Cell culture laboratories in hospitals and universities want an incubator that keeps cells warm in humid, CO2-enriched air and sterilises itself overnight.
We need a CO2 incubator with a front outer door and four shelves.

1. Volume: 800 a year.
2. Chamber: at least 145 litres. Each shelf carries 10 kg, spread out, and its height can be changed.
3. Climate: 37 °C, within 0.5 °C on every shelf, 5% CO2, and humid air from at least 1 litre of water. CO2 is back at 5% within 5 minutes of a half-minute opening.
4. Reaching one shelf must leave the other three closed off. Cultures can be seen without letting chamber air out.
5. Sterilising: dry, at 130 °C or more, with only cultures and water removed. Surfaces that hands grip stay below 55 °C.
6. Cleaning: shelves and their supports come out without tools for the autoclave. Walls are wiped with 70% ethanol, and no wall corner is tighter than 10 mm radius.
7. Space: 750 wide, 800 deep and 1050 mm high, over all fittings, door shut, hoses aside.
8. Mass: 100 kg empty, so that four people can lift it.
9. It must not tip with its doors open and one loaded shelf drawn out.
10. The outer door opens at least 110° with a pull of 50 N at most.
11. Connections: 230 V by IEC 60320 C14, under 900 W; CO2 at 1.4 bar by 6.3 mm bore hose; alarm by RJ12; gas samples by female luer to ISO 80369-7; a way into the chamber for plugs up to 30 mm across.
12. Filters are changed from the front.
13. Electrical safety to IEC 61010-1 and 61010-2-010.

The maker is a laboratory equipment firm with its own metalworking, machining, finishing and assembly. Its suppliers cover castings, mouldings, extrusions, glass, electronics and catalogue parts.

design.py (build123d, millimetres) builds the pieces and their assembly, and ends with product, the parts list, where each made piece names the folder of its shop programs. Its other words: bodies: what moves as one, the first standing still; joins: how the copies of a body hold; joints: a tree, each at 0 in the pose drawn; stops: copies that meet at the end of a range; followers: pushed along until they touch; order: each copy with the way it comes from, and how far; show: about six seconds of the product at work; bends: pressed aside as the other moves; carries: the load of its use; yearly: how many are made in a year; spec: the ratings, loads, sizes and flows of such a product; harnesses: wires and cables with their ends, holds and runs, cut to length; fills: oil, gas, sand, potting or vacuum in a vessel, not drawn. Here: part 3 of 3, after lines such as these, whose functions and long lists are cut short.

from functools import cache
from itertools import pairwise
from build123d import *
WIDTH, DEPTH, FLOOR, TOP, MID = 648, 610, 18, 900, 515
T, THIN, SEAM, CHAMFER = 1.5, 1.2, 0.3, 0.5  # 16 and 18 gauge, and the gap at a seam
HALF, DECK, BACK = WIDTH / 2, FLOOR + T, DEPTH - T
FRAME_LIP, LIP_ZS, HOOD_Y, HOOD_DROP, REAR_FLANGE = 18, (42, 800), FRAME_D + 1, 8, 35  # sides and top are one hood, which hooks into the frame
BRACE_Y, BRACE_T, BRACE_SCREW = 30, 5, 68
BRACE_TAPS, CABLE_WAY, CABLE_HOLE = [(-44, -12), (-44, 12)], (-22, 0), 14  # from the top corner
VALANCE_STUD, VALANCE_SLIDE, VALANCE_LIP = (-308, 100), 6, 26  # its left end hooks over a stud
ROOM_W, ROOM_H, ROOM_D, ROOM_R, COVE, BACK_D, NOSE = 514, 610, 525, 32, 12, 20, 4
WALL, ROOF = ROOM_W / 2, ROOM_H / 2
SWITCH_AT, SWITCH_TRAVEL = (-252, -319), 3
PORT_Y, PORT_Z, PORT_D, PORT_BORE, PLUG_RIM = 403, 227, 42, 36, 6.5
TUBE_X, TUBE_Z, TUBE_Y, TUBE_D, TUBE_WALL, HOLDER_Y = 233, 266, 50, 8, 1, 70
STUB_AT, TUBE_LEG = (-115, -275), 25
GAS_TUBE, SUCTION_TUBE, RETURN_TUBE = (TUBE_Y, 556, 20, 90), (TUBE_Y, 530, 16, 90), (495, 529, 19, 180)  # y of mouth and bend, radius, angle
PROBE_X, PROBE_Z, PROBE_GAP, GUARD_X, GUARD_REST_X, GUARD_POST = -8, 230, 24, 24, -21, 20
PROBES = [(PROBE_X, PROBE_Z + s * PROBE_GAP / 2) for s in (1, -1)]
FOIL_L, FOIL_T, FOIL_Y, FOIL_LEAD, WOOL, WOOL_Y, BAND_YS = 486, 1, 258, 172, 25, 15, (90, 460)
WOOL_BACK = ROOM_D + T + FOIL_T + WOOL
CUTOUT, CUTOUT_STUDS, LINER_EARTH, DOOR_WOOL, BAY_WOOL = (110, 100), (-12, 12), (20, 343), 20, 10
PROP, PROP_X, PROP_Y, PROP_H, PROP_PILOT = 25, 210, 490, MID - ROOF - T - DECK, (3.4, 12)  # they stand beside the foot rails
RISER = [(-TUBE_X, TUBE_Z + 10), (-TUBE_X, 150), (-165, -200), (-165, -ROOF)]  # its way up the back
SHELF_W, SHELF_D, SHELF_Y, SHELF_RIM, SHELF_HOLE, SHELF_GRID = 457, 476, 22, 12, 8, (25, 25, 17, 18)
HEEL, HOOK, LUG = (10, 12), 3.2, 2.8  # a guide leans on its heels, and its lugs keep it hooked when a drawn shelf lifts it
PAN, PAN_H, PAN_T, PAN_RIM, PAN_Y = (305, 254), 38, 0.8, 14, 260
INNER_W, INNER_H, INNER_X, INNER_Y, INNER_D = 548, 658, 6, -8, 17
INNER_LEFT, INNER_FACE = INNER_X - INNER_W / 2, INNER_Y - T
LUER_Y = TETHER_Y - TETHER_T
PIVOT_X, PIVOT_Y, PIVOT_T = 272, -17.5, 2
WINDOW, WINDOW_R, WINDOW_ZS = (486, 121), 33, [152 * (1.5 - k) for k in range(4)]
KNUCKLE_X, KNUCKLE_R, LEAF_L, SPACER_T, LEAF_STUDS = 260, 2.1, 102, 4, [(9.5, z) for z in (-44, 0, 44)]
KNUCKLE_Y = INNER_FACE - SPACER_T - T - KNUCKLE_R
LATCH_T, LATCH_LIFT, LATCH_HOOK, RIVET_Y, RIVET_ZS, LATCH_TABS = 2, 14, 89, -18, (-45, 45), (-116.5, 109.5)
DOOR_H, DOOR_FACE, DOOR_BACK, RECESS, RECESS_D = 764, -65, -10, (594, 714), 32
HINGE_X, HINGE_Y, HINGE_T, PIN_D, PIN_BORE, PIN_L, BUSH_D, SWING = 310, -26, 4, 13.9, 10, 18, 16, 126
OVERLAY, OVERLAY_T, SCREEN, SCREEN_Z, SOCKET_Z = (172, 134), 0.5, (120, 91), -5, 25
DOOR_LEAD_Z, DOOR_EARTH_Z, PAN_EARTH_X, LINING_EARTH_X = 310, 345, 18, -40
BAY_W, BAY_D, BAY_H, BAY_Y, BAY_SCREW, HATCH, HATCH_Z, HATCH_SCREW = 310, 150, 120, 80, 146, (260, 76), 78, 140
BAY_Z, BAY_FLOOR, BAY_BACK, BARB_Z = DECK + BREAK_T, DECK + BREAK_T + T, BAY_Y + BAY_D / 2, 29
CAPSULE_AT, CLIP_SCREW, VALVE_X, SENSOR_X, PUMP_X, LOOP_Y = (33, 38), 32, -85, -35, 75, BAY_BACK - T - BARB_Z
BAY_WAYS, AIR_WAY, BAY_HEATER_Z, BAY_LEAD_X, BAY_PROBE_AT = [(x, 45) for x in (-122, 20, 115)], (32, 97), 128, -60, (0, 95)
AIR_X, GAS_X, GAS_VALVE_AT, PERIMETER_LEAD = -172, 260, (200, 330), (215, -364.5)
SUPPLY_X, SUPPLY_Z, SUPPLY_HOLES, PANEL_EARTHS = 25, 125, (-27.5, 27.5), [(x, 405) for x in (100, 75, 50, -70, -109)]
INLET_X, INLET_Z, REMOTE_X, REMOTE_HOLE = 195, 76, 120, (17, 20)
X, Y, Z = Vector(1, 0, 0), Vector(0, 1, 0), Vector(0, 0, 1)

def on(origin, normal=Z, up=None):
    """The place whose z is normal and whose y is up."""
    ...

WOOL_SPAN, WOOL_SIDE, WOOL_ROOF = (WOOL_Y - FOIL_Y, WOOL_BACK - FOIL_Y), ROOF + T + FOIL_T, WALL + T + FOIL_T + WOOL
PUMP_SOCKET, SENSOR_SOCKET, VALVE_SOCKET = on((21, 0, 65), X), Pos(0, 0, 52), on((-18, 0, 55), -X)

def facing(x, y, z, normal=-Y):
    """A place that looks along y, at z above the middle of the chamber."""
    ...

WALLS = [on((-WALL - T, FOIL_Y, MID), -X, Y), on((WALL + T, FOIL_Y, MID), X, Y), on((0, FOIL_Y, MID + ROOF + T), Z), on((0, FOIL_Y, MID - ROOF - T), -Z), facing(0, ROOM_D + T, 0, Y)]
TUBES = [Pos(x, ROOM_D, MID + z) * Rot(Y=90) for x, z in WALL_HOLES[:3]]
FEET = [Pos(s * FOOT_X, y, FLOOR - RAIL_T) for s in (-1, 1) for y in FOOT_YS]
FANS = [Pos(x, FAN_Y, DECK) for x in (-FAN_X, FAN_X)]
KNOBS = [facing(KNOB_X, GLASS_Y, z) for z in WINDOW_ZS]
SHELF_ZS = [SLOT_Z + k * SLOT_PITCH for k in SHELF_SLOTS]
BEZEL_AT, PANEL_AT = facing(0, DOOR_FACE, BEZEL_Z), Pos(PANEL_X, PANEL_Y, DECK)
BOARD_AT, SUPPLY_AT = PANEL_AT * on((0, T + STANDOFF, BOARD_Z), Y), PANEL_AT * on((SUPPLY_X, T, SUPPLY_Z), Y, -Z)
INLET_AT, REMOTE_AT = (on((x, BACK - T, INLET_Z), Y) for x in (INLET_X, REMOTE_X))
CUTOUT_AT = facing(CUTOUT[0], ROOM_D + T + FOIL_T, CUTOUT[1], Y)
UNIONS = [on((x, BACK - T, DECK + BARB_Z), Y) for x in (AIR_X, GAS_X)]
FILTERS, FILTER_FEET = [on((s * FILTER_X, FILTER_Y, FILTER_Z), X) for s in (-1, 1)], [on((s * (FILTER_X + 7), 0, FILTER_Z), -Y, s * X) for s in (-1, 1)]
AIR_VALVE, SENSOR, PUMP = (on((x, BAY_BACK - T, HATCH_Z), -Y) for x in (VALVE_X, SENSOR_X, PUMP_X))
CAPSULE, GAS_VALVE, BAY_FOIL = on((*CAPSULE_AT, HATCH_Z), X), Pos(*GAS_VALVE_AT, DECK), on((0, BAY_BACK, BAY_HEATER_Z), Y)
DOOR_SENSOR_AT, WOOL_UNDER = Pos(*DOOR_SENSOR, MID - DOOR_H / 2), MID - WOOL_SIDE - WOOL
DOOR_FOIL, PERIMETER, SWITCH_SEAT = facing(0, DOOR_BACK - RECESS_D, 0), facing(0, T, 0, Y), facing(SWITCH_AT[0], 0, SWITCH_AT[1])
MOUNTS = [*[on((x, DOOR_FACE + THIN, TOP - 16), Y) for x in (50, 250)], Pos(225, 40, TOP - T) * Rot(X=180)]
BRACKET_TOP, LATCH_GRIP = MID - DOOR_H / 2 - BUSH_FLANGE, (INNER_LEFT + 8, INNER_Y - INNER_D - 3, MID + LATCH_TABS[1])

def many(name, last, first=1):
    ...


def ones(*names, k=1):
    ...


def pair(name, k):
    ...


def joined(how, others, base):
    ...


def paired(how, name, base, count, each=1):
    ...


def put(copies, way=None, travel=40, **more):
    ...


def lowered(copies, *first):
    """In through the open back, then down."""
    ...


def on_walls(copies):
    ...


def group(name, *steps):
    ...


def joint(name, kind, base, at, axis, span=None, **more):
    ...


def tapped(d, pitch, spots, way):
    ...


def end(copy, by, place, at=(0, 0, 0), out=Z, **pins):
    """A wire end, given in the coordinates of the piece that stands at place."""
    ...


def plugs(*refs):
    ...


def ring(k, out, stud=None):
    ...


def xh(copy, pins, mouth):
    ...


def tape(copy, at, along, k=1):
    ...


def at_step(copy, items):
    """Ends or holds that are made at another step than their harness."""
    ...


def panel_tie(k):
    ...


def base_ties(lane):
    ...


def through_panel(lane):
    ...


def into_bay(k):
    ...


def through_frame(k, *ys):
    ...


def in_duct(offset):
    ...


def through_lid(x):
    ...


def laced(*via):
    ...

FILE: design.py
def feed(net, plug, unit, amps, pins=(1, 3), back="N"):
    """The two leads of a heater or, with another return, of a 12 V unit."""
    sizes = ("AWG22 silicone brown", "AWG22 silicone blue") if back == "N" else ("AWG24 red", "AWG24 black")
    return [[name, f"{plug}.{pin}", f"{unit}.{k}", size, amps] for k, (name, pin, size) in enumerate(zip((net, back), pins, sizes), 1)]


def hose(name, after, start, stop, *way, kind="silicone hose", **holds):
    return {"name": name, "after": after, "ends": {"a": start, "b": stop}, "holds": holds, "runs": [["a", *way, "b"]],
            "cables": [{"kind": kind, "d": 9.5, "finish": "white rubber", "from": "a", "to": "b"}]}


def tail(copy, place, way, reach, z=BARB_Z):
    """The tip of a hose tail."""
    return end(copy, "fitting", place, way * reach + z * Z, way)


def tube_end(copy, place, tube):
    _, bend, r, angle = tube
    out = Y.rotate(Axis.Z, -angle)
    return end(copy, "fitting", place, Vector(r, bend - ROOM_D) + Z.cross(out) * r + out * TUBE_LEG, out)


def act(name, moved, to, grip, at, by, *curve):
    return {"act": name, "joint": moved, "from": 0, "to": to, "grip": grip, "at": at, "hold": "Base-1", "by": by, "curve": curve, "source": "worked"}


PAINT, STAINLESS, GREY, FOURS = "#e4e6de paint", "stainless steel", "#b4b5b6 plastic", (1, 2, 3, 4)
MADE = {
    ("steel DC01", PAINT): ["Base", "Front frame", "Rear cover", "Blanking plate", "Valance", "Valance clip",
                            "Door liner", "Filter bracket", "Electronics panel", "Cover lug", "Panel stay"],
    ("mild steel S235", PAINT): ["Foot rail", "Hinge bracket", "Hinge pin", "Hinge plate", "Hinge backing"],
    ("mild steel S235", "zinc steel"): ["Corner brace"],
    ("stainless steel 304L", STAINLESS): ["Lower liner", "Upper liner", "Liner back", "Liner flange", "Tube holder", "Wall post"],
    ("stainless steel 304", STAINLESS): ["Ceiling tube", "Suction tube", "Frame bar", "Return stub", "Probe guard", "Wall bracket", "Shelf guide", "Shelf", "Water pan", "Inner frame", "Pivot bracket",
                                         "Pivot pin", "Latch bar", "Latch strike", "Latch rivet", "Keeper", "Leaf spacer", "Frame leaf", "Glass leaf", "Leaf pin", "Knob disc"],
    ("aluminium 5052-H32", "aluminium"): ["Bay tray", "Bay lid", "Bay hatch"],
    ("aluminium 5052-H32", PAINT): ["Left side", "Right side", "Top cover", "Door pan", "Hinge block", "Liner bracket"],
    ("G10 laminate", "#b9b77a plastic"): ["Thermal break", "Switch spacer", "Door break"],
    ("pultruded GRP", "#b9b77a plastic"): ["Liner support"],
    ("ceramic fibre board", "aluminium"): ["Duct cover", "Riser cover",
                                           *[f"{wall} insulation" for wall in ("Left", "Right", "Top", "Floor", "Back", "Door", "Edge", "Bay", "Bay side", "Bay back")]],
    ("silicone", "white rubber"): ["Inner gasket", "Window gasket", "Port sleeve", "Glass pad"],
    ("silicone", "#0d4a42 rubber"): ["Port plug"],
    ("rubber EPDM", "#d8dade rubber"): ["Long gasket", "Short gasket"],
    ("soda-lime glass", "clear"): ["Glass"],
    ("PPS-GF40", "black plastic"): ["Knob"],
    ("ABS V0", GREY): ["Bezel", "Hinge cover"],
    ("PET", "#8f9398 plastic"): ["Overlay"],
    ("FR4", "green"): ["Control board"],
}
STANDARD = {
    "TAPPING 4.2x9.5": [f"{name} screw" for name in ("Cover", "Valance", "Support", "Lid", "Hatch", "Hood", "Valve", "Panel", "Stay")],
    "TAPPING 4.2x16": ["Bay screw"], "TAPPING 4.2x32": ["Fan screw"], "TAPPING 2.9x9.5": ["Door screw", "Bezel screw", "Screen screw"], "TAPPING 2.9x6.5": ["Hinge cover screw"],
    "ISO7045 M5x12": ["Hinge screw"], "ISO7045 M4x16": ["Bracket screw"], "ISO7045 M4x12": ["Liner screw"], "ISO7045 M4x8": ["Brace screw", "Knob screw", "Unit screw"],
    "ISO7045 M3x6": ["Guard screw", "Board screw"], "ISO7045 M3x4": ["Supply screw"], "ISO10642 M4x10": ["Nose screw"],
    "DIN1587 M4": ["Frame nut", "Glass nut"], "ISO4032 M3": ["Cut-out nut"], "ISO4032 M4": ["Nose nut"], "CLINCH M4": ["Unit nut"], "ISO7089 M4": ["Frame washer"],
    "STUD M4x10": ["Bay stud"], "STUD M4x12": ["Frame stud"], "STUD M4x14": ["Glass stud"], "STANDOFF M4x16": ["Knob post"], "STANDOFF M3x9.5": ["Standoff"],
}


def bought(name, material, finish, grams, **more):
    return {"bought": name, "material": material, "finish": finish, "grams": grams, **more}


def male(d, pitch, z0, z1):
    return [{"male": True, "d": d, "pitch": pitch, "from": [0, 0, z0], "to": [0, 0, z1]}]


FAN, INLET = "axial fan 80 x 80 x 25, 12 V, 2 W, 64 m3/h", "IEC appliance inlet with switch and fuse T5A, C14, 10 A, snap-in, 1.5 mm"
SWITCH, LUER, A2 = "plunger door switch M8, 24 V 0.1 A", "female luer bulkhead 1/4-28 with tethered cap", "stainless steel 304"
UNITS = {
    "Levelling foot": bought("low hexagon levelling glide M10 x 30, base 30, 12 high, 200 kg", "steel", "zinc steel", 45, threads=male(10, 1.5, 0, 30)),
    "Wall heater": bought("foil heater 540 x 486, 230 V 118 W, self-adhesive to 200 C", "aluminium", "aluminium", 160),
    "Roof and floor heater": bought("foil heater 446 x 486, 230 V 97 W, self-adhesive to 200 C", "aluminium", "aluminium", 130),
    "Back heater": bought("foil heater 486 x 580, 230 V 120 W, self-adhesive to 200 C", "aluminium", "aluminium", 170),
    "Perimeter heater": bought("foil heater frame, 230 V 60 W, self-adhesive, with thermostat 100 C", "aluminium", "aluminium", 60),
    "Door heater": bought("foil heater 560 x 660, 230 V 100 W, self-adhesive to 200 C, with thermostat 135 C", "aluminium", "aluminium", 220),
    "Bay heater": bought("foil heater 200 x 30, 230 V 30 W, self-adhesive, with sealed leads and thermostat 70 C", "aluminium", "aluminium", 10),
    "Cut-out": bought("ceramic bimetal disc thermostat, thermal cut-out 160 C, opens when hot, 10 A", "steel", "white plastic", 7),
    "Band": bought("stainless strapping band 12 x 0.5, with its buckle", A2, STAINLESS, 120, flexible=True),
    "Seam seal": bought("self-adhesive sponge strip 14 x 1.5", "foam", "white rubber", 4),
    **dict.fromkeys(("Hood stud", "Valance stud"), bought("self-clinching keyhole stud, neck 4, head 7", A2, STAINLESS, 1)),
    "Knob pin": bought("self-clinching pin 3 x 5, stainless", A2, STAINLESS, 0.3),
    "Wall bush": bought("tapped weld bush M4 x 24.5, stainless", A2, STAINLESS, 19, threads=tapped(4, 0.7, [(0, 0, 0)], 12 * Z)),
    "Thumb screw": bought("knurled thumb screw DIN 464 M4 x 8, stainless", A2, STAINLESS, 8, threads=male(4, 0.7, 0, -8)),
    "Latch wave washer": bought("wave spring washer 5.2 x 9, free height 0.9, 5 N, stainless", "stainless spring steel 301", STAINLESS, 0.1, flexible=True),
    "Door sensor": bought("inductive proximity switch M12 x 35, flush, range 4, NPN, 10 to 30 V, with leads", "brass", "nickel", 25, threads=male(12, 1, 0, 34)),
    "Remote socket": bought("snap-in RJ12 socket with leads, 30 V 1 A", "PA6", "black plastic", 6),
    "Cut-out stud": bought("flanged weld stud M3 x 6, stainless", A2, STAINLESS, 0.4, threads=male(3, 0.5, 1, 6)),
    "Earth stud": bought("flanged earth weld stud M4 x 10, stainless", A2, STAINLESS, 1, threads=male(4, 0.7, 1, 10)),
    "Skin stud": bought("flanged earth weld stud M4 x 10, aluminium", "aluminium", "aluminium", 0.4, threads=male(4, 0.7, 1, 10)),
    "Earth nut": bought("K-nut M4 with captive toothed lock washer", "steel", "zinc steel", 1, threads=tapped(4, 0.7, [(0, 0, 1)], 3.2 * Z)),
    "Guard post": bought("tapped weld bush M3 x 20, stainless", A2, STAINLESS, 3.3, threads=tapped(3, 0.5, [(0, 0, 0)], GUARD_POST * Z)),
    "Chamber grommet": bought("silicone grommet 7 x 16 x 1.5", "silicone", "#8c1616 rubber", 1.5),
    "Tie mount": bought("self-adhesive cable tie mount 19 x 19", "PA6", "white plastic", 0.7),
    "Grommet": bought("rubber grommet 16 x 12 x 1.5", "rubber", "black rubber", 1),
    "Temperature probe": bought("Pt1000 temperature probe, angled, stainless sheath 5", A2, STAINLESS, 15),
    "Bay probe": bought("Pt1000 surface temperature probe, self-adhesive", "aluminium", "aluminium", 2),
    "Door switch": bought(SWITCH, A2, STAINLESS, 8, threads=male(8, 0.75, 0, -12)),
    "Switch plunger": bought(SWITCH, A2, STAINLESS, 1),
    "Soft washer": bought("PTFE shoulder washer 4.3 x 18 x 1, sleeve 5.5 x 4.5", "PTFE", "white plastic", 0.5),
    "Glass washer": bought("penny washer M4 x 16 x 1.2, stainless", A2, STAINLESS, 1.8),
    "Knob washer": bought("large washer ISO 7093 M4 x 12, stainless", A2, STAINLESS, 0.8),
    "Wave washer": bought("wave spring washer 8 x 14, free height 1.5, stainless", "stainless spring steel 301", STAINLESS, 0.3),
    "Sample port": bought(LUER, "PVDF", "white plastic", 1, threads=male(6.35, 0.907, 0, -9)),
    "Sample seal": bought("silicone sealing washer 6.4 x 11 x 1", "silicone", "white rubber", 0.1),
    "Sample nut": bought("bulkhead nut 1/4-28", "PVDF", "white plastic", 0.5, threads=tapped(6.35, 0.907, [(0, 0, 0)], 4 * Z)),
    "Sample cap": bought(LUER, "PVDF", "white plastic", 1),
    "Cap tether": bought(LUER, "silicone", "white rubber", 0.3),
    "Long magnet": bought("flexible magnet strip 10 x 3 x 748", "ferrite magnet", "black rubber", 78),
    "Short magnet": bought("flexible magnet strip 10 x 3 x 632", "ferrite magnet", "black rubber", 65),
    "Hinge bush": bought("snap-in flanged bush 14 x 16", "PA6", "white plastic", 1.2, flexible=True),
    "Cable bush": bought("snap-in cable bush 11 x 14", "PA6", "black plastic", 1, flexible=True),
    "Hole plug": bought("snap-in hole plug 16", "PA6", "#55585a plastic", 1, flexible=True),
    "Touch screen": bought("5.7 inch serial touch screen module, 12 V 3 W", "glass", "#1c3f9e plastic", 230),
    "Disc filter": bought("in-line disc filter 50, 0.2 um, hose barbs", "PP", "white plastic", 15),
    "HEPA capsule": bought("HEPA capsule filter 50 x 100, hose barbs", "PP", "white plastic", 70),
    "Capsule clip": bought("spring clip for 50 tube", "stainless spring steel 301", STAINLESS, 20, flexible=True),
    "Gas union": bought("bulkhead union M12 x 1, barbs for 6.3 hose", "brass", "nickel", 20, threads=male(12, 1, 0, -10)),
    **dict.fromkeys(("Union nut", "Sensor nut"), bought("lock nut M12 x 1", "brass", "nickel", 4, threads=tapped(12, 1, [(0, 0, 0)], 4 * Z))),
    "Air pump": bought("diaphragm air pump, 12 V 4 W, 6 L/min", "PPS", "black plastic", 150),
    "CO2 sensor": bought("NDIR CO2 sensor 0 to 20%, flow-through, 12 V 1 W, 0.4 to 2 V out", "aluminium", "aluminium", 140),
    "Air valve": bought("3/2 solenoid valve, 12 V 2 W, hose barbs", "PPS", "black plastic", 90),
    "CO2 valve": bought("2/2 solenoid valve, normally closed, 12 V 2 W, 3 bar, orifice 0.5, hose barbs", "PPS", "black plastic", 90),
    "Fan frame": bought(FAN, "PBT-GF30", "black plastic", 50),
    "Fan rotor": bought(FAN, "PBT-GF30", "black plastic", 30),
    "Fan guard": bought("stamped finger guard 80 x 80 x 1", "steel", "zinc steel", 25),
    "Power supply": bought("enclosed power supply 12 V 25 W, 2.1 A, 78 x 51 x 28", "aluminium", "aluminium", 170,
                           threads=tapped(3, 0.5, [(x, 0, 0) for x in SUPPLY_HOLES], 3.5 * Z)),
    "Mains inlet": bought(INLET, "PA6", "black plastic", 25),
    "Rocker": bought(INLET, "PA6", "black plastic", 2),
}
PIECES = {
    **{name: {"folder": name.lower().replace(" ", "_"), "material": material, "finish": finish} for (material, finish), names in MADE.items() for name in names},
    **{name: {"bought": size} for size, names in STANDARD.items() for name in names}, **UNITS,
}
OPEN, ALL_OPEN = {"door": SWING}, {"door": SWING, "latch": LATCH_LIFT, "inner door": 90}
INSULATION = [f"{wall} insulation-1" for wall in ("Left", "Right", "Top", "Floor", "Back")]
HEATERS = [*many("Wall heater", 2), *many("Roof and floor heater", 2), "Back heater-1"]
EARTH, SKIN, PAD_TOP, ABOVE, BELOW = "0.75 mm2 silicone green-yellow", WOOL_BACK + 3, (0, FOIL_LEAD, 4), MID + WOOL_SIDE + WOOL + 3, WOOL_UNDER - 2
BAY_OPEN, WIRED = "Unit screw-1", "Stay screw-1"  # the base is wired before the liner goes in, and the rest once the panel stands
HARNESSES = [
    {"name": "Mains", "after": WIRED,
     "ends": {**plugs("J1"), "base": ring(1, Y), "bond": ring(2, Y), "panel": ring(6, X),
              "inlet": end("Mains inlet-1", "spade 4.8", INLET_AT, (0, 5, -32), -Z, L=(-4, 14, -32), N=(4, 14, -32), E=(0, -11.5, -32)),
              "supply": end("Power supply-1", "ferrule", SUPPLY_AT, (39, 7.62, 10), X, L=(39, 15.24, 10), N=(39, 7.62, 10), E=(39, 0, 10))},
     "holds": {"fork": {"at": (178, 548, 110), "along": Z}, "low": panel_tie(5), "high": panel_tie(6), "side": {"at": (150, 578, 160), "along": Z}},
     "runs": [["inlet", 46, "fork", 80, (178, 576, 135), "side", 70, "low", 105, "high", 95, "J1"], ["base", 110, "fork"], ["bond", 120, "fork"], ["supply", 50, "side"],
              ["high", 170, "panel"]],
     "wires": [*[wire for net, pin, colour in (("L", 1, "brown"), ("N", 3, "blue")) for wire in (
                   [net, f"inlet.{net}", f"supply.{net}", f"0.75 mm2 {colour}", 3.4], [net, f"supply.{net}", f"J1.{pin}", f"0.75 mm2 {colour}", 3.2])],
               ["PE", "inlet.E", "base.1", EARTH], ["PE", "bond.1", "panel.1", EARTH], ["PE", "bond.1", "supply.E", EARTH]]},
    {"name": "12 V", "after": WIRED,
     "ends": {**plugs("J9"), "supply": end("Power supply-1", "ferrule", SUPPLY_AT, (39, -11.43, 10), X, P=(39, -15.24, 10), M=(39, -7.62, 10))},
     "holds": {"tie": panel_tie(4)}, "runs": [["supply", 80, "tie", 90, "J9"]],
     "wires": [["+12V", "supply.P", "J9.1", "AWG22 red", 1.5], ["GND", "supply.M", "J9.2", "AWG22 black", 1.5]]},
    {"name": "Remote", "after": WIRED, "ends": {**plugs("J15"), "socket": end("Remote socket-1", "lead", REMOTE_AT, -18 * Z, -Z)},
     "holds": {"tie": panel_tie(7)}, "runs": [["socket", 170, (REMOTE_X, 576, 100), (REMOTE_X + 5, 592, 150), "tie", 95, "J15"]],
     "wires": [[net, f"J15.{k}", f"socket.{k}", f"AWG26 600 V {colour}", 0.1] for k, (net, colour) in enumerate((
         ("ALARM_NO", "white"), ("ALARM_COM", "black"), ("ALARM_NC", "red"), ("A", "green"), ("B", "yellow"), ("GND", "blue")), 1)]},
    {"name": "Wall heaters", "after": WIRED,
     "ends": {**plugs("J2", "J6", "J7"), "panel": ring(8, Z), "liner": ring(4, -X),
              **{wall: end(HEATERS[k], "lead", WALLS[k], PAD_TOP) for k, wall in ((0, "left"), (1, "right"), (2, "top"), (4, "back"))},
              "cut-out": end("Cut-out-1", "spade 6.3", CUTOUT_AT, 22 * Z, A=(-6, 0, 22), B=(6, 0, 22))},
     "holds": {"trunk": tape("Back insulation", (50, SKIN + 2, MID - 35), Z), "upper": tape("Back insulation", (50, SKIN + 1, MID + 120), Z),
               "roof": tape("Top insulation", (20, 520, ABOVE), Y), "front": tape("Top insulation", (-35, 110, ABOVE - 1), Y),
               "Left corner": tape("Riser cover", (-180, SKIN + WOOL - 1, MID), X), "Right corner": tape("Back insulation", (200, SKIN - 1, MID), X),
               **{f"{side} wall": tape(f"{side} insulation", (s * (WOOL_ROOF + 2), 500, MID), Y) for side, s in (("Left", -1), ("Right", 1))}},
     "runs": [["J2", 140, "trunk"], ["J6", 125, "trunk"], ["J7", 120, "trunk"], ["panel", 85, (75, 578, 450), "trunk"], laced("trunk", 185, "upper"), ["upper", 270, "roof", 115, "top"],
              ["upper", 100, "back"], ["upper", 85, "cut-out"], ["roof", 430, "front", 125, "liner"],
              *[["trunk", length, f"{side} corner", round_corner, f"{side} wall", 95, side.lower()] for side, length, round_corner in (("Left", 280, 200), ("Right", 180, 165))]],
     "wires": [*feed("SIDES", "J6", "left", 0.52), *feed("SIDES", "J6", "right", 0.52), *feed("TOP_BACK", "J7", "top", 0.43), *feed("TOP_BACK", "J7", "back", 0.53),
               ["L", "J2.1", "cut-out.A", "AWG20 silicone brown", 3.2], ["L_CUT", "cut-out.B", "J2.3", "AWG20 silicone black", 3.2], ["PE", "panel.1", "liner.1", EARTH]]},
    {"name": "Base heaters", "after": BAY_OPEN,
     "ends": {"perimeter": end("Perimeter heater-1", "lead", PERIMETER, (*PERIMETER_LEAD, 4)), "bay": end("Bay heater-1", "lead", BAY_FOIL, (-BAY_LEAD_X, 0, 4)),
              "tray": ring(13, -Z, "Bay stud-1"), **at_step(WIRED, {**plugs("J3", "J4", "J5"), "floor": end(HEATERS[3], "lead", WALLS[3], PAD_TOP), "panel": ring(10, -Z)})},
     "holds": {**base_ties(0), "front": tape("Bay side insulation", (-BAY_W / 2 - BAY_WOOL - 2, 120, 130), Y), **at_step(WIRED, {"high": panel_tie(0), "low": panel_tie(1)})},
     "runs": [["J3", 90, "high"], ["J4", 110, "high"], ["J5", 125, "high"], laced("high", 105, "low", 225, *through_panel(0), "rear", 155, "middle"),
              ["middle", 290, "bay"], ["rear", 245, (-30, 470, 100), "floor"], ["middle", 325, (-165, 200, 120), "front", 135, "perimeter"],
              ["low", 255, (-72, 590, 330), "panel"], ["middle", 300, "tray"]],
     "wires": [*feed("PERIMETER", "J3", "perimeter", 0.3), *feed("BAY", "J4", "bay", 0.15), *feed("FLOOR", "J5", "floor", 0.43), ["PE", "panel.1", "tray.1", EARTH]]},
    {"name": "Cover earth", "after": "Hood screw-1", "ends": {"panel": ring(9, Z), "hood": ring(12, Z, "Skin stud-2"), **at_step("Earth stud-5", {"cover": ring(5, -X)})},
     "runs": [["panel", 190, "cover"], ["panel", 355, (-90, 592, 480), (-260, 592, 490), "hood"]], "wires": [["PE", "panel.1", f"{part}.1", EARTH] for part in ("cover", "hood")]},
    {"name": "Drives", "after": BAY_OPEN,
     "ends": {"pump": xh("Air pump-1", 2, PUMP * PUMP_SOCKET), "air": xh("Air valve-1", 2, AIR_VALVE * VALVE_SOCKET), "gas": xh("CO2 valve-1", 2, GAS_VALVE * VALVE_SOCKET),
              **{f"fan {k}": end(f"Fan frame-{k}", "lead", place, (0, 40, 5), Y) for k, place in enumerate(FANS, 1)}, **at_step(WIRED, plugs("J11"))},
     "holds": {**base_ties(2), **{side: tape("Base", (x, 300, DECK + 2), X) for side, x in (("left", -90), ("right", 90))}, **at_step(WIRED, {"low": panel_tie(3)})},
     "runs": [["J11", 90, "low"], laced("low", 225, *through_panel(2), "rear", 155, "middle"), ["middle", 175, (10, 320, 32), "left", 265, *into_bay(0), "air"], ["left", 140, "fan 1"],
              ["middle", 110, "right", 275, *into_bay(2), "pump"], ["right", 135, "gas"], ["right", 145, "fan 2"]],
     "wires": [wire for k, (net, unit, amps) in enumerate((("PUMP", "pump", 0.35), ("AIR", "air", 0.17), ("CO2", "gas", 0.17), ("FANS", "fan 1", 0.17), ("FANS", "fan 2", 0.17)))
               for wire in feed("+12V", "J11", unit, amps, (2 * k + 1, 2 * k + 2), net)]},
    {"name": "Sensors", "after": BAY_OPEN,
     "ends": {"cell": xh("CO2 sensor-1", 4, SENSOR * SENSOR_SOCKET), "probe": end("Bay probe-1", "lead", Pos(*BAY_PROBE_AT, BAY_FLOOR), (0, 8, 2), Y),
              **at_step(WIRED, {**plugs("J12"), "switch": end("Door switch-1", "lead", SWITCH_SEAT, -22 * Z, -Z)})},
     "holds": {**base_ties(1), "bay": {"at": (BAY_WAYS[1][0], 135, BAY_WAYS[1][1]), "along": Y},
               **at_step(WIRED, {"low": panel_tie(2), **{name: tape("Floor insulation", (-245, y, BELOW), Y) for name, y in (("front", 110), ("under", 300))}})},
     "runs": [["J12", 90, "low"], laced("low", 225, *through_panel(1), "rear", 155, "middle"), laced("middle", 250, *into_bay(1), "bay"), ["bay", 125, (5, 85, 60), "cell"], ["bay", 45, "probe"],
              ["middle", 375, (-25, 335, 45), (-200, 345, 130), "under", 195, "front", 110, "switch"]],
     "wires": [[net, f"J12.{k}", to, f"AWG26 silicone {colour}", 0.1] for k, (net, to, colour) in enumerate((
         ("+12V", "cell.1", "red"), ("GND", "cell.2", "black"), ("GAS", "cell.3", "yellow"), ("GND", "cell.4", "green"),
         ("PT3", "probe.1", "white"), ("GND", "probe.2", "black"), ("DOOR_SW", "switch.1", "grey"), ("GND", "switch.2", "black")), 1)]},
    {"name": "Probes", "after": WIRED,
     "ends": {**plugs("J13"), **{f"probe {k}": end(f"Temperature probe-{k}", "lead", facing(x, ROOM_D, z), -16 * Z, -Z) for k, (x, z) in enumerate(PROBES, 1)}},
     "holds": {name: tape("Riser cover", (-110, SKIN + WOOL - 1, z), Z) for name, z in (("high", 660), ("low", 390))},
     "runs": [["probe 1", 175, "high"], ["probe 2", 155, "high"], laced("high", 280, "low"), ["low", 120, "J13"]],
     "wires": [wire for k in (1, 2) for wire in ([f"PT{k}", f"J13.{2 * k - 1}", f"probe {k}.1", "AWG26 PTFE white", 0.01], ["GND", f"J13.{2 * k}", f"probe {k}.2", "AWG26 PTFE red", 0.01])]},
    {"name": "Door", "after": "Cable bush-1",
     "ends": {**plugs("J8", "J10"), "panel": ring(7, Z),
              **at_step("Door heater-1", {"lining": ring(3, X), "heater": end("Door heater-1", "lead", DOOR_FOIL, (0, DOOR_LEAD_Z + 7, 2.5), Y)}),
              **at_step("Tie mount-1", {"door": ring(11, -Z, "Skin stud-1"), "screen": xh("Touch screen-1", 4, BEZEL_AT * on((0, SOCKET_Z, 2), -Z, -Y)),
                                        "sensor": end("Door sensor-1", "lead", DOOR_SENSOR_AT, 30.5 * Z)})},
     "holds": {**{name: {"tie": f"Tie mount-{k}", "at": (place * Pos(0, 0, 7)).position, "along": X, "after": "Tie mount-1" if k < 3 else "Cable bush-1"}
                  for k, (name, place) in enumerate(zip(("middle", "edge", "front"), MOUNTS), 1)},
               **at_step("Tie mount-1", {name: tape("Door pan", (x, DOOR_FACE + THIN + 2, z), along)
                                         for name, x, z, along in (("foot", -310, 260, Z), ("head", -310, 820, Z), ("top", -220, 886, X))}),
               **{name: tape("Top insulation", (160, y, ABOVE), Y) for name, y in (("roof", 140), ("back", 510))},
               **{name: tape("Back insulation", (x, SKIN, z), Z) for name, x, z in (("high", 165, 760), ("low", 125, 475))}},
     "runs": [["screen", 195, (0, -55, 760), (-12, -56, 860), "middle"], ["heater", 85, "middle"], ["door", 70, "middle"], ["lining", 95, "middle"],
              ["sensor", 105, "foot", 565, "head", 160, (-305, -58, 880), "top", 280, "middle"], laced("middle", 205, "edge"),
              {"via": ["edge", 290, (HINGE_X, HINGE_Y - 18, TOP - 32), *[(HINGE_X, HINGE_Y, TOP + z) for z in (-18, 4)], (HINGE_X - 4, 2, TOP + 13),
                       *[(HALF + CABLE_WAY[0], BRACE_Y, TOP + z) for z in (4, -8)], (275, 34, TOP - 26), "front"], "cover": "sleeve"},
              laced("front", 155, (165, 70, TOP - 35), "roof", 375, "back", 160, "high", 300, "low"), ["low", 140, "J8"], ["low", 190, "J10"], ["low", 62, "panel"]],
     "wires": [*feed("DOOR", "J8", "heater", 0.45), ["PE", "panel.1", "door.1", EARTH], ["PE", "door.1", "lining.1", EARTH],
               *[[net, f"J10.{k}", to, f"AWG26 PTFE 600 V {colour}", 0.25] for k, (net, to, colour) in enumerate((
                   ("+12V", "screen.1", "red"), ("GND", "screen.2", "black"), ("A", "screen.3", "white"), ("B", "screen.4", "green"),
                   ("+12V", "sensor.1", "orange"), ("GND", "sensor.3", "violet"), ("OUTER_SW", "sensor.4", "grey")), 1)]]},

    hose("Suction hose", "Return stub-1", tube_end("Suction tube-1", TUBES[0], SUCTION_TUBE), tail("Air valve-1", AIR_VALVE, Y, 26),
         610, *[(x, 544, MID + z) for x, z in RISER[1:3]], (RISER[3][0], 540, 215), "tape", 470, *in_duct(-25), *through_lid(VALVE_X),
         tape=tape("Roof and floor heater", (RISER[3][0], 480, WOOL_UNDER + WOOL - 5), Y, 2)),
    hose("Return hose", "Return stub-1", tube_end("Return stub-1", TUBES[2], RETURN_TUBE), tail("CO2 sensor-1", SENSOR, Y, 34), 485, *in_duct(25), *through_lid(SENSOR_X)),
    hose("Gas hose", "Return stub-1", tube_end("Ceiling tube-1", TUBES[1], GAS_TUBE), tail("CO2 valve-1", GAS_VALVE, Y, 26),
         420, "tape", 460, (TUBE_X, 560, 130), (TUBE_X + 3, PROP_Y - 15, 70), tape=tape("Back insulation", (TUBE_X, WOOL_BACK + 5, 330), Z)),
    hose("Capsule hose", "HEPA capsule-1", tail("Air valve-1", AIR_VALVE, -X, 26), tail("HEPA capsule-1", CAPSULE, -Z, 70, 0), 190, (-144, 80, HATCH_Z)),
    hose("Pump hose", "HEPA capsule-1", tail("HEPA capsule-1", CAPSULE, Z, 70, 0), tail("Air pump-1", PUMP, X, 32), 180, (141, 80, HATCH_Z)),
    hose("Sensor hose", "HEPA capsule-1", tail("Air pump-1", PUMP, -X, 32), tail("CO2 sensor-1", SENSOR, X, 43), 35),
    hose("Air inlet hose", "Union nut-1", tail("Gas union-1", UNIONS[0], -Z, 26, 0), tail("Disc filter-1", FILTERS[0], Z, 29, 0), 170, "tape", 490, *through_frame(1, 200, 10, -3),
         tape=tape("Base", (AIR_X, 420, DECK + 5), Y)),
    hose("Air valve hose", "HEPA capsule-1", tail("Disc filter-1", FILTERS[0], -Z, 29, 0), end("Air valve-1", "fitting", AIR_VALVE, 84 * Z),
         300, *through_frame(0, -3, 5), *[(x - BAY_W / 2, *AIR_WAY) for x in (-20, 10)]),
    hose("CO2 inlet hose", "Union nut-1", tail("Gas union-2", UNIONS[1], -Z, 26, 0), tail("Disc filter-2", FILTERS[1], Z, 29, 0), 295, "tape", 365, *through_frame(3, 10, -3),
         kind="PU hose", tape=tape("Base", (GAS_X + 15, 300, DECK + 5), Y)),
    hose("CO2 valve hose", "Union nut-1", tail("Disc filter-2", FILTERS[1], -Z, 29, 0), tail("CO2 valve-1", GAS_VALVE, -Y, 26), 370, *through_frame(2, -3, 10, 170), kind="PU hose"),
]

product = {
    "name": "Direct heat CO2 incubator",
    "yearly": 800,
    "pieces": PIECES,
    "bodies": {
        "cabinet": ["Base-1"],
        "door": [*ones("Door pan", "Door liner", "Door heater", "Door insulation", "Bezel", "Overlay", "Touch screen", "Door sensor"),
                 *[copy for name in ("Liner bracket", "Door break", "Door screw") for copy in many(name, 12)], *many("Edge insulation", 6), *many("Sensor nut", 2),
                 "Skin stud-1", "Earth nut-11", "Earth stud-3", "Earth nut-3", *many("Screen screw", 4), *many("Bezel screw", 4),
                 *[copy for name in ("Long gasket", "Short gasket", "Long magnet", "Short magnet", "Hinge block", "Hinge bush", "Hole plug", "Tie mount") for copy in many(name, 2)]],
        "inner door": [*ones("Inner frame", "Sample port", "Sample seal", "Sample nut", "Cap tether"), *many("Latch rivet", 2), *many("Latch wave washer", 2), *many("Frame bar", 3),
                       *many("Frame stud", 12), *many("Frame washer", 12), *many("Frame nut", 12),
                       *[copy for k in FOURS for copy in ones("Keeper", "Window gasket", "Leaf spacer", "Frame leaf", "Leaf pin", k=k)]],
        **{f"glass {k}": [*ones("Glass", "Glass leaf", "Glass pad", "Knob disc", "Knob post", "Knob pin", "Wave washer", "Knob washer", "Knob screw", k=k),
                          *[copy for name in ("Glass stud", "Soft washer", "Glass washer", "Glass nut") for copy in pair(name, k)]] for k in FOURS},
        **{f"knob {k}": [f"Knob-{k}"] for k in FOURS},
        **{f"shelf {k}": [f"Shelf-{k}"] for k in FOURS},
        **{f"foot {k}": [f"Levelling foot-{k}"] for k in FOURS},
        **{f"fan {k}": [f"Fan rotor-{k}"] for k in (1, 2)},
        "latch": ["Latch bar-1"], "pan": ["Water pan-1"], "plug": ["Port plug-1"], "cap": ["Sample cap-1"], "rocker": ["Rocker-1"], "plunger": ["Switch plunger-1"],
    },
    "joins": [
        # The cabinet is spot and MIG welded, the liner, inner door, hood and door pan TIG welded; flanged studs are stud welded
        *joined("weld", [*many("Foot rail", 2), "Front frame-1", "Earth stud-1", "Earth stud-2"], "Base-1"),
        *joined("weld", [*many("Filter bracket", 2), *ones("Valance clip", "Hinge bracket", "Hinge backing")], "Front frame-1"), ["Front frame-1", "Valance stud-1", "press"],
        *joined("weld", ones("Left side", "Right side"), "Top cover-1"), ["Left side-1", "Skin stud-2", "weld"],
        ["Hinge pin-1", "Hinge bracket-1", "weld"], *joined("weld", ["Hinge pin-2", "Cover lug-1"], "Hinge plate-1"),
        *joined("weld", [*many("Earth stud", 10, 6), *many("Panel stay", 2)], "Electronics panel-1"),
        *joined("weld", [*many("Hinge block", 2), *many("Liner bracket", 12), "Skin stud-1"], "Door pan-1"), ["Door liner-1", "Earth stud-3", "weld"], ["Rear cover-1", "Earth stud-5", "weld"],
        *joined("weld", [*ones("Upper liner", "Liner back", "Liner flange"), *pair("Wall post", 2), *many("Wall bush", 2)], "Lower liner-1"),
        *joined("weld", [*ones("Liner back", "Liner flange"), *pair("Wall post", 1), *pair("Wall post", 3), *many("Tube holder", 2)], "Upper liner-1"),
        *joined("weld", [*many("Guard post", 2), *many("Cut-out stud", 2)], "Liner back-1"), ["Liner flange-1", "Earth stud-4", "weld"],
        *joined("weld", [*many("Keeper", 4), *many("Latch rivet", 2), *many("Frame bar", 3)], "Inner frame-1"),
        *paired("weld", "Pivot pin", "Pivot bracket", 2), *paired("weld", "Leaf pin", "Frame leaf", 4),
        *joined("press", many("Frame stud", 12), "Inner frame-1"), *paired("press", "Glass stud", "Glass leaf", 8, 2), *paired("press", "Knob post", "Knob disc", 4),
        *paired("press", "Knob pin", "Knob disc", 4), *joined("press", pair("Hood stud", 1), "Left side-1"), *joined("press", pair("Hood stud", 2), "Right side-1"),
        *joined("press", many("Standoff", 6), "Electronics panel-1"), *joined("press", ["Bay stud-1", *many("Unit nut", 6)], "Bay tray-1"),
        *[[heater, f"{wall}-1", "glue"] for heater, wall in zip(HEATERS, ("Upper liner", "Upper liner", "Upper liner", "Lower liner", "Liner back"))],
        *joined("glue", many("Wall heater", 2), "Lower liner-1"), *[[wool, heater, "glue"] for wool, heater in zip(INSULATION, HEATERS)],
        *joined("tie", many("Band", 2), "Top insulation-1"), ["Duct cover-1", "Floor insulation-1", "glue"], ["Riser cover-1", "Back insulation-1", "glue"],
        *joined("glue", [*many("Thermal break", 12), "Switch spacer-1"], "Liner flange-1"), *joined("glue", many("Thermal break", 17, 13), "Base-1"),
        *paired("glue", "Door break", "Liner bracket", 12),
        *joined("glue", ["Perimeter heater-1", "Seam seal-1", "Tie mount-3"], "Front frame-1"), *joined("glue", ones("Door liner", "Door insulation"), "Door heater-1"),
        *joined("glue", [*ones("Bay heater", "Bay probe"), *many("Bay side insulation", 2)], "Bay tray-1"), ["Bay back insulation-1", "Bay heater-1", "glue"],
        ["Bay insulation-1", "Bay lid-1", "glue"], ["Overlay-1", "Bezel-1", "glue"],
        *joined("glue", [*pair("Tie mount", 1), *many("Edge insulation", 6)], "Door pan-1"), *paired("glue", "Knob disc", "Glass", 4),
        *[item for long in many("Long gasket", 2) for item in joined("glue", many("Short gasket", 2), long)],
        *joined("snap", [*many("Long gasket", 2), *many("Short gasket", 2)], "Door liner-1"),
        *joined("snap", many("Window gasket", 4), "Inner frame-1"), *joined("press", ones("Upper liner", "Lower liner"), "Inner gasket-1"),
        ["Port sleeve-1", "Right side-1", "press"], ["Port sleeve-1", "Upper liner-1", "snap"],
        *joined("snap", many("Chamber grommet", 5), "Liner back-1"), *joined("snap", many("Grommet", 4), "Bay tray-1"),
        *joined("snap", many("Grommet", 6, 5), "Bay lid-1"), *joined("snap", many("Grommet", 12, 9), "Front frame-1"),
        *[[copy, f"Chamber grommet-{k}", "press"] for k, copy in enumerate([*ones("Suction tube", "Ceiling tube", "Return stub"), *many("Temperature probe", 2)], 1)],
        *[item for k in (1, 2) for item in ([f"Grommet-{k + 6}", f"Filter bracket-{k}", "snap"], [f"Disc filter-{k}", f"Grommet-{k + 6}", "press"])],
        *paired("snap", "Hinge bush", "Hinge block", 2), *joined("snap", many("Hole plug", 2), "Door pan-1"), ["Cable bush-1", "Corner brace-1", "snap"],
        *joined("snap", ones("Mains inlet", "Remote socket"), "Base-1"), ["HEPA capsule-1", "Capsule clip-1", "clamp"],
        *[[f"Wall bracket-{k}", f"Wall post-{post}", "rests"] for k, posts in zip(FOURS, ((3, 5), (1,), (4, 6), (2,))) for post in posts],
        *[[f"Shelf guide-{k + 1}", bracket, "rests"] for k in range(8) for bracket in pair("Wall bracket", k // 4 + 1)],
    ],
    "joints": [
        joint("door", "hinge", "cabinet", (HINGE_X, HINGE_Y, MID), Z, (0, SWING), holds_by=["Long magnet-2", "Front frame-1"]),  # all four magnets hold it
        joint("inner door", "hinge", "cabinet", (PIVOT_X, PIVOT_Y, MID), Z, (0, 105), after={**OPEN, "latch": LATCH_LIFT}, holds_by="hand"),  # swings freely once unlatched
        joint("latch", "slide", "inner door", (INNER_LEFT, RIVET_Y, MID), Z, (0, LATCH_LIFT), after=OPEN, holds_by=["Latch wave washer-1", "Latch bar-1"]),
        *[joint(f"glass {k}", "hinge", "inner door", (KNUCKLE_X, KNUCKLE_Y, MID + z), Z, (0, 110), after={**OPEN, f"knob {k}": 90}, holds_by="hand")
          for k, z in zip(FOURS, WINDOW_ZS)],
        *[joint(f"knob {k}", "hinge", f"glass {k}", place.position, Y, (0, 90), after=OPEN, holds_by=[f"Wave washer-{k}", f"Knob-{k}"]) for k, place in zip(FOURS, KNOBS)],
        *[joint(f"shelf {k}", "slide", "cabinet", (0, SHELF_Y, z), -Y, (0, SHELF_D), after=ALL_OPEN, comes_out=True) for k, z in zip(FOURS, SHELF_ZS)],
        joint("pan", "slide", "cabinet", (0, PAN_Y, MID - ROOF), (0, -1, 0.05), (0, 1100), after=ALL_OPEN, loose=True),  # lifted over the gasket and carried off
        joint("plug", "slide", "cabinet", (HALF, PORT_Y, MID + PORT_Z), X, (0, 25), loose=True, holds_by=["Port plug-1", "Port sleeve-1"]),
        joint("cap", "slide", "inner door", (INNER_X, INNER_FACE, MID), -Y, (0, 6), after=OPEN, comes_out=True, holds_by=["Sample cap-1", "Sample port-1"]),
        joint("rocker", "hinge", "cabinet", (INLET_AT * Pos(0, 14, 2)).position, -Z, (0, 18), holds_by=["Rocker-1", "Mains inlet-1"]),
        joint("plunger", "slide", "cabinet", (SWITCH_AT[0], 0, MID + SWITCH_AT[1]), -Y, (0, SWITCH_TRAVEL)),
        *[joint(f"foot {k}", "screw", "cabinet", place.position, -Z, (0, 20 * 360), pitch=1.5, comes_out=True) for k, place in zip(FOURS, FEET)],
        *[joint(f"fan {k}", "hinge", "cabinet", place.position, Z) for k, place in enumerate(FANS, 1)],
    ],
    "stops": [
        {"joint": "door", "at": SWING, "between": ["Door pan-1", "Front frame-1"]},  # the door's side meets the cabinet's corner
        *[{"joint": "latch", "at": at, "between": ["Latch bar-1", "Latch rivet-1"]} for at in (0, LATCH_LIFT)],
        *[{"joint": f"knob {k}", "at": at, "between": [f"Knob-{k}", f"Knob pin-{k}"]} for k in FOURS for at in (0, 90)],
    ],
    "bends": [["Cap tether-1", "Sample cap-1"]],
    "followers": [{"joint": "plunger", "between": ["Switch plunger-1", "Inner frame-1"], "toward": 1}],
    "order": [
        put("Base-1"), put(many("Foot rail", 2), -Z), put(["Earth stud-1", "Earth stud-2"], Z, 120), put("Front frame-1", -Y, 160),
        put("Hinge backing-1", path=[-25 * X, 100 * Y]), put([*many("Filter bracket", 2), *ones("Valance clip", "Valance stud", "Hinge bracket")], -Y, 70), put("Hinge pin-1", Z),
        put("Nose screw-1", Z), put("Nose nut-1", -Z, 15), put(many("Levelling foot", 4), -Z),
        *[put(f"Corner brace-{k}", path=[-30 * Z, s * 80 * X, 120 * Y]) for k, s in ((1, -1), (2, 1))],
        put("Tie mount-3", -Z), put("Brace screw-1", X), put("Brace screw-2", -X), put("Blanking plate-1", Z), put(pair("Hinge screw", 2), Z),
        put("Perimeter heater-1", path=[40 * Y, -10 * Z, DEPTH * Y]),
        *[step for k in (1, 2) for step in (lowered(ones("Fan frame", "Fan rotor", k=k)), lowered(f"Fan guard-{k}"), lowered(pair("Fan screw", k)))],
        group("bay", put("Bay tray-1"), put("Bay stud-1", -Y), put([*many("Unit nut", 6), *many("Grommet", 3), "Bay heater-1"], Y), put("Grommet-4", -X), put("Bay probe-1", Z, 130),
              put("Bay side insulation-1", -X), put("Bay side insulation-2", X), put("Bay back insulation-1", Y)),
        lowered(many("Thermal break", 17, 13)), lowered("@bay"), lowered(ones("Capsule clip", "CO2 valve")), lowered([*many("Bay screw", 5), *many("Valve screw", 2)]),
        put(ones("Air pump", "CO2 sensor", "Air valve"), -Y, 180), put(many("Unit screw", 6), -Y, 180), put("Earth nut-13", Y), put("HEPA capsule-1", -Y, 90),
        put(many("Grommet", 12, 9), -Y), *[put(f"{name}-{k + first}", path=[s * 35 * X, -70 * Y]) for name, first in (("Grommet", 7), ("Disc filter", 1)) for k, s in ((0, 1), (1, -1))],
        put(many("Gas union", 2), Y), lowered(many("Union nut", 2), -30 * Y),
        group("lid", put("Bay lid-1"), put(many("Grommet", 6, 5), Z), put("Bay insulation-1", Z)), lowered("@lid"), lowered(many("Lid screw", 2)),
        group("liner", put("Lower liner-1"), put("Upper liner-1", Z), put("Liner flange-1", -Y),
              *[put([*many("Wall post", 6)[k::2], f"Wall bush-{k + 1}"], way) for k, way in enumerate((X, -X))], put(many("Tube holder", 2), -Y, 100), put("Liner back-1", Y),
              put(many("Guard post", 2), -Y), put([*many("Cut-out stud", 2), "Earth stud-4"], Y),
              put(many("Chamber grommet", 5), -Y), *on_walls(HEATERS), put("Cut-out-1", Y), put(many("Cut-out nut", 2), Y),
              put(many("Temperature probe", 2), -Y), put("Probe guard-1", -Y), put("Guard screw-1", -Y),
              *on_walls(INSULATION), put(many("Band", 2), in_place="wound"), put([*many("Thermal break", 12), "Switch spacer-1"], -Y)),
        put("@liner", Y, 650), put(many("Liner support", 2), path=[80 * Y, 130 * Z, 80 * Y]), put(many("Support screw", 2), -Z), put(many("Liner screw", 6), -Y),
        put(ones("Door switch", "Switch plunger"), -Y), put(ones("Suction tube", "Ceiling tube", "Return stub"), Y, 570),
        put("Duct cover-1", Y, 520), put("Riser cover-1", Y, 70), put(ones("Mains inlet", "Rocker", "Remote socket"), Y),
        group("panel", put("Electronics panel-1"), put("Panel stay-1", X), put("Panel stay-2", -X), put(many("Earth stud", 10, 6), Y), put(many("Standoff", 6), -Y),
              put(ones("Control board", "Power supply"), Y), put(many("Board screw", 6), Y), put(many("Supply screw", 2), -Y)),
        put("@panel", path=[(0, 0, 115), (0, 80, 0)]), put(many("Panel screw", 2), Z), put(many("Stay screw", 2), Y),
        put(["Earth nut-1", "Earth nut-2"], path=[120 * Z, 20 * Y, 40 * X, 120 * Y]), put([f"Earth nut-{k}" for k in (4, 6, 8, 10)], Y),
        put("Inner gasket-1", -Y),
        *[put(pair("Wall bracket", k), path=[(0, 0, 8), (s * 30, 0, 0)]) for k, s in ((1, 1), (2, -1))], put("Thumb screw-1", X), put("Thumb screw-2", -X),
        *[put(many("Shelf guide", 4 * k, 4 * k - 3), path=[(0, 0, HOOK + 0.2), (s * 30, 0, 0)]) for k, s in ((1, 1), (2, -1))],
        put(many("Shelf", 4), -Y, 520), put("Water pan-1", path=[(0, 0, 10), (0, -420, 0)]),
        *[group(f"pane {k}", put(f"Glass leaf-{k}"), put(pair("Glass stud", k), -Y), put(f"Frame leaf-{k}", X), put(f"Leaf pin-{k}", Z, 110),
                put(f"Glass pad-{k}", Y), put(f"Glass-{k}", Y), *[put(pair(name, k), Y) for name in ("Soft washer", "Glass washer", "Glass nut")],
                group(f"disc {k}", put(f"Knob disc-{k}"), put(ones("Knob post", "Knob pin", k=k), Y)), put(f"@disc {k}", -Y)) for k in FOURS],
        group("inner door", put("Inner frame-1"), put(many("Frame bar", 3), Y), put(many("Keeper", 4), X),
              put("Latch bar-1", -X), put(many("Latch wave washer", 2), -X), put(many("Latch rivet", 2), -X), put(many("Frame stud", 12), Y),
              put(many("Window gasket", 4), -Y), put(many("Leaf spacer", 4), -Y), put([f"@pane {k}" for k in FOURS], path=[(0, -1, 0), (0, -40, 0)]),
              put(many("Frame washer", 12), -Y), put(many("Frame nut", 12), -Y),
              *[put(f"Knob-{k}", -Y, turn={"at": place.position, "axis": Y, "angle": 90}) for k, place in zip(FOURS, KNOBS)],
              *[put(many(name, 4), -Y) for name in ("Wave washer", "Knob washer", "Knob screw")],
              put("Sample seal-1", -Y), put(ones("Sample port", "Sample cap", "Cap tether"), -Y), put("Sample nut-1", Y)),
        put("@inner door", -Y),
        *[step for k, way in ((1, Z), (2, -Z)) for step in (group(f"pivot {k}", put(f"Pivot bracket-{k}"), put(f"Pivot pin-{k}", -way)), put(f"@pivot {k}", way, 20))],
        put("Latch strike-1", -X), put(many("Bracket screw", 6), -Y), put("Bay hatch-1", -Y), put(many("Hatch screw", 2), -Y),
        put("Valance-1", path=[VALANCE_SLIDE * X, -90 * Y]), put(many("Valance screw", 2), X),
        group("display", put("Bezel-1"), put("Touch screen-1", Y), put(many("Screen screw", 4), Y), put("Overlay-1", -Y)),
        group("door lining", put("Door liner-1"), *[put(copy, -Y) for copy in ("Earth stud-3", "Door heater-1", "Earth nut-3", "Door insulation-1")]),
        *[group(f"{side} seal {k}", put(f"{side} gasket-{k}"), put(f"{side} magnet-{k}", way, 800)) for side, way in (("Long", Z), ("Short", X)) for k in (1, 2)],
        group("door seal", put("@Long seal 1"), put("@Short seal 1", -Z), put("@Short seal 2", Z), put("@Long seal 2", -X)),
        group("door", put("Door pan-1"), *[put(f"Hinge block-{k}", path=[s * 15 * Z, -30 * X, 60 * Y]) for k, s in ((1, -1), (2, 1))],
              *[put(many("Liner bracket", last, first), path=[20 * way, 40 * Y]) for first, last, way in ((1, 4, X), (5, 8, -X), (9, 10, Z), (11, 12, -Z))], put("Skin stud-1", Y),
              put(["Hinge bush-1", "Hole plug-1"], Z), put(["Hinge bush-2", "Hole plug-2"], -Z),
              put("Sensor nut-2", path=[10 * Z, 30 * X, 60 * Y]), put("Door sensor-1", -Z), put("Sensor nut-1", -Z),
              put("@display", -Y), put([*many("Bezel screw", 4), *pair("Tie mount", 1)], path=[10 * Y, -10 * Z, 60 * Y]), put("Earth nut-11", Y, 70),
              put([*many("Edge insulation", 6), *many("Door break", 12)], Y, 50),
              put("@door lining", Y, 70), put(many("Door screw", 12), Y), put("@door seal", Y)),
        put("@door", path=[(0, 0, 16), (0, -100, 0)], turn={"at": (HINGE_X, HINGE_Y, MID), "axis": Z, "angle": 90}),
        group("upper hinge", put("Hinge plate-1"), put("Hinge pin-2", -Z), put("Cover lug-1", Z)), put("@upper hinge", Z), put([*pair("Hinge screw", 1), "Cable bush-1"], Z),
        put("Hinge cover-1", Z), put("Hinge cover screw-1", Y), put("Earth nut-7", Y), put("Seam seal-1", Y),
        group("hood", put("Top cover-1"), put("Left side-1", -X), put("Right side-1", X), put(many("Hood stud", 4), -Y), put("Skin stud-2", X)),
        put("@hood", path=[HOOD_DROP * Z, DEPTH * Y]), put(many("Hood screw", 4), Y), put("Earth nut-9", Y), put("Earth nut-12", path=[15 * X, 15 * Y, 25 * X, 40 * Y]),
        put("Port sleeve-1", X, 90), put("Port plug-1", X),
        group("back", put("Rear cover-1"), put("Earth stud-5", -Y), put("Earth nut-5", -Y)), put("@back", Y), put(many("Cover screw", 8), Y),
    ],
    "show": [
        {"move": {"door": SWING}, "seconds": 1.6}, {"move": {"knob 1": 90}, "seconds": 0.5}, {"move": {"glass 1": 90}, "seconds": 0.8}, {"move": {"glass 1": 0}, "seconds": 0.6},
        {"move": {"knob 1": 0, "latch": LATCH_LIFT}, "seconds": 0.5}, {"move": {"inner door": 90}, "seconds": 1}, {"move": {"shelf 2": 250}, "seconds": 1},
    ],
    "harnesses": HARNESSES,
    "carries": [{"on": [shelf], "newtons": 111} for shelf in many("Shelf", 4)],
    "fills": [{"in": "Water pan-1", "of": "water", "litres": 1.5}],
    "spec": {
        "size": [658, 715, 919], "grams": 98000, "volts": 230, "watts": 750, "hot": {**dict.fromkeys(HEATERS, 155), "Door heater-1": 120, "Bay heater-1": 55},
        "mates": [["Sample port-1", "luer female"]], "meets": ["water", "ethanol", "autoclave"], "range_c": [15, 145],  # only shelving and pan are autoclaved
        "wetted": ones("Lower liner", "Upper liner", "Liner back", "Shelf", "Shelf guide", "Wall bracket", "Water pan", "Inner gasket", "Inner frame", "Glass", "Port plug"),
        "flows": [{"of": "CO2", "bar": 1.4, "in": (GAS_X, DEPTH + 15, DECK + BARB_Z), "out": (TUBE_X, TUBE_Y + 2, MID + TUBE_Z), "bore": 4}],  # of the line: the valve's orifice meters 3.5 L/min
        "acts": [
            act("door", "door", SWING, "Door pan-1", (THIN / 2 - HALF, DOOR_BACK, MID),  # it has no handle: the fingers take its edge
                [[magnet, "Front frame-1"] for magnet in (*many("Long magnet", 2), *many("Short magnet", 2))], (0, 0), (0.1, 25), (1, 6), (3, 1), (SWING, 1)),
            act("turn a knob open", "knob 1", 90, "Knob-1", (KNOBS[0] * Pos(0, 0, 11)).position, ["Wave washer-1", ["Knob-1", "Keeper-1"], ["Window gasket-1", "Glass-1"]],
                (0, 0), (2, 250), (35, 200), (55, 30), (90, 30)),
            act("open a glass door", "glass 1", 90, "Knob-1", (KNOBS[0] * Pos(0, 0, 11)).position, [["Glass leaf-1", "Leaf pin-1"]], (0, 0), (1, 0.2), (90, 0.2)),
            act("lid latch", "latch", LATCH_LIFT, "Latch bar-1", LATCH_GRIP,
                [["Latch bar-1", "Latch strike-1"], ["Inner gasket-1", "Inner frame-1"], "Latch wave washer-1"], (0, 0), (0.5, 20), (4, 14), (10, 6), (LATCH_LIFT, 6)),
            act("swing the inner door", "inner door", 90, "Latch bar-1", LATCH_GRIP, [["Inner frame-1", "Pivot pin-2"]], (0, 0), (1, 0.6), (90, 0.5)),
            act("drawer", "shelf 2", SHELF_D, "Shelf-2", (0, SHELF_Y + THIN, SHELF_ZS[1] + THIN - SHELF_RIM + 3), [["Shelf-2", "Shelf guide-2"], ["Shelf-2", "Shelf guide-6"]],
                (0, 0), (1, 7), (230, 6), (SHELF_D, 4)),  # past half way the hand carries its front
            act("take out the water pan", "pan", 420, "Water pan-1", (0, PAN_Y - PAN[1] / 2, MID - ROOF + PAN_H), [["Water pan-1", "Lower liner-1"]], (0, 0), (1, 7), (420, 6)),
            act("pull the port plug", "plug", 25, "Port plug-1", (HALF + PLUG_RIM - 1, PORT_Y - 18.9, MID + PORT_Z), [["Port plug-1", "Port sleeve-1"]], (0, 0), (0.5, 55), (4, 15), (7, 0.3), (25, 0.2)),
            act("luer slip", "cap", 6, "Sample cap-1", (INNER_X, LUER_Y - 18, MID), [["Sample cap-1", "Sample port-1"]], (0, 0), (0.1, 20), (0.5, 1), (6, 0.1)),
        ],
    },
}
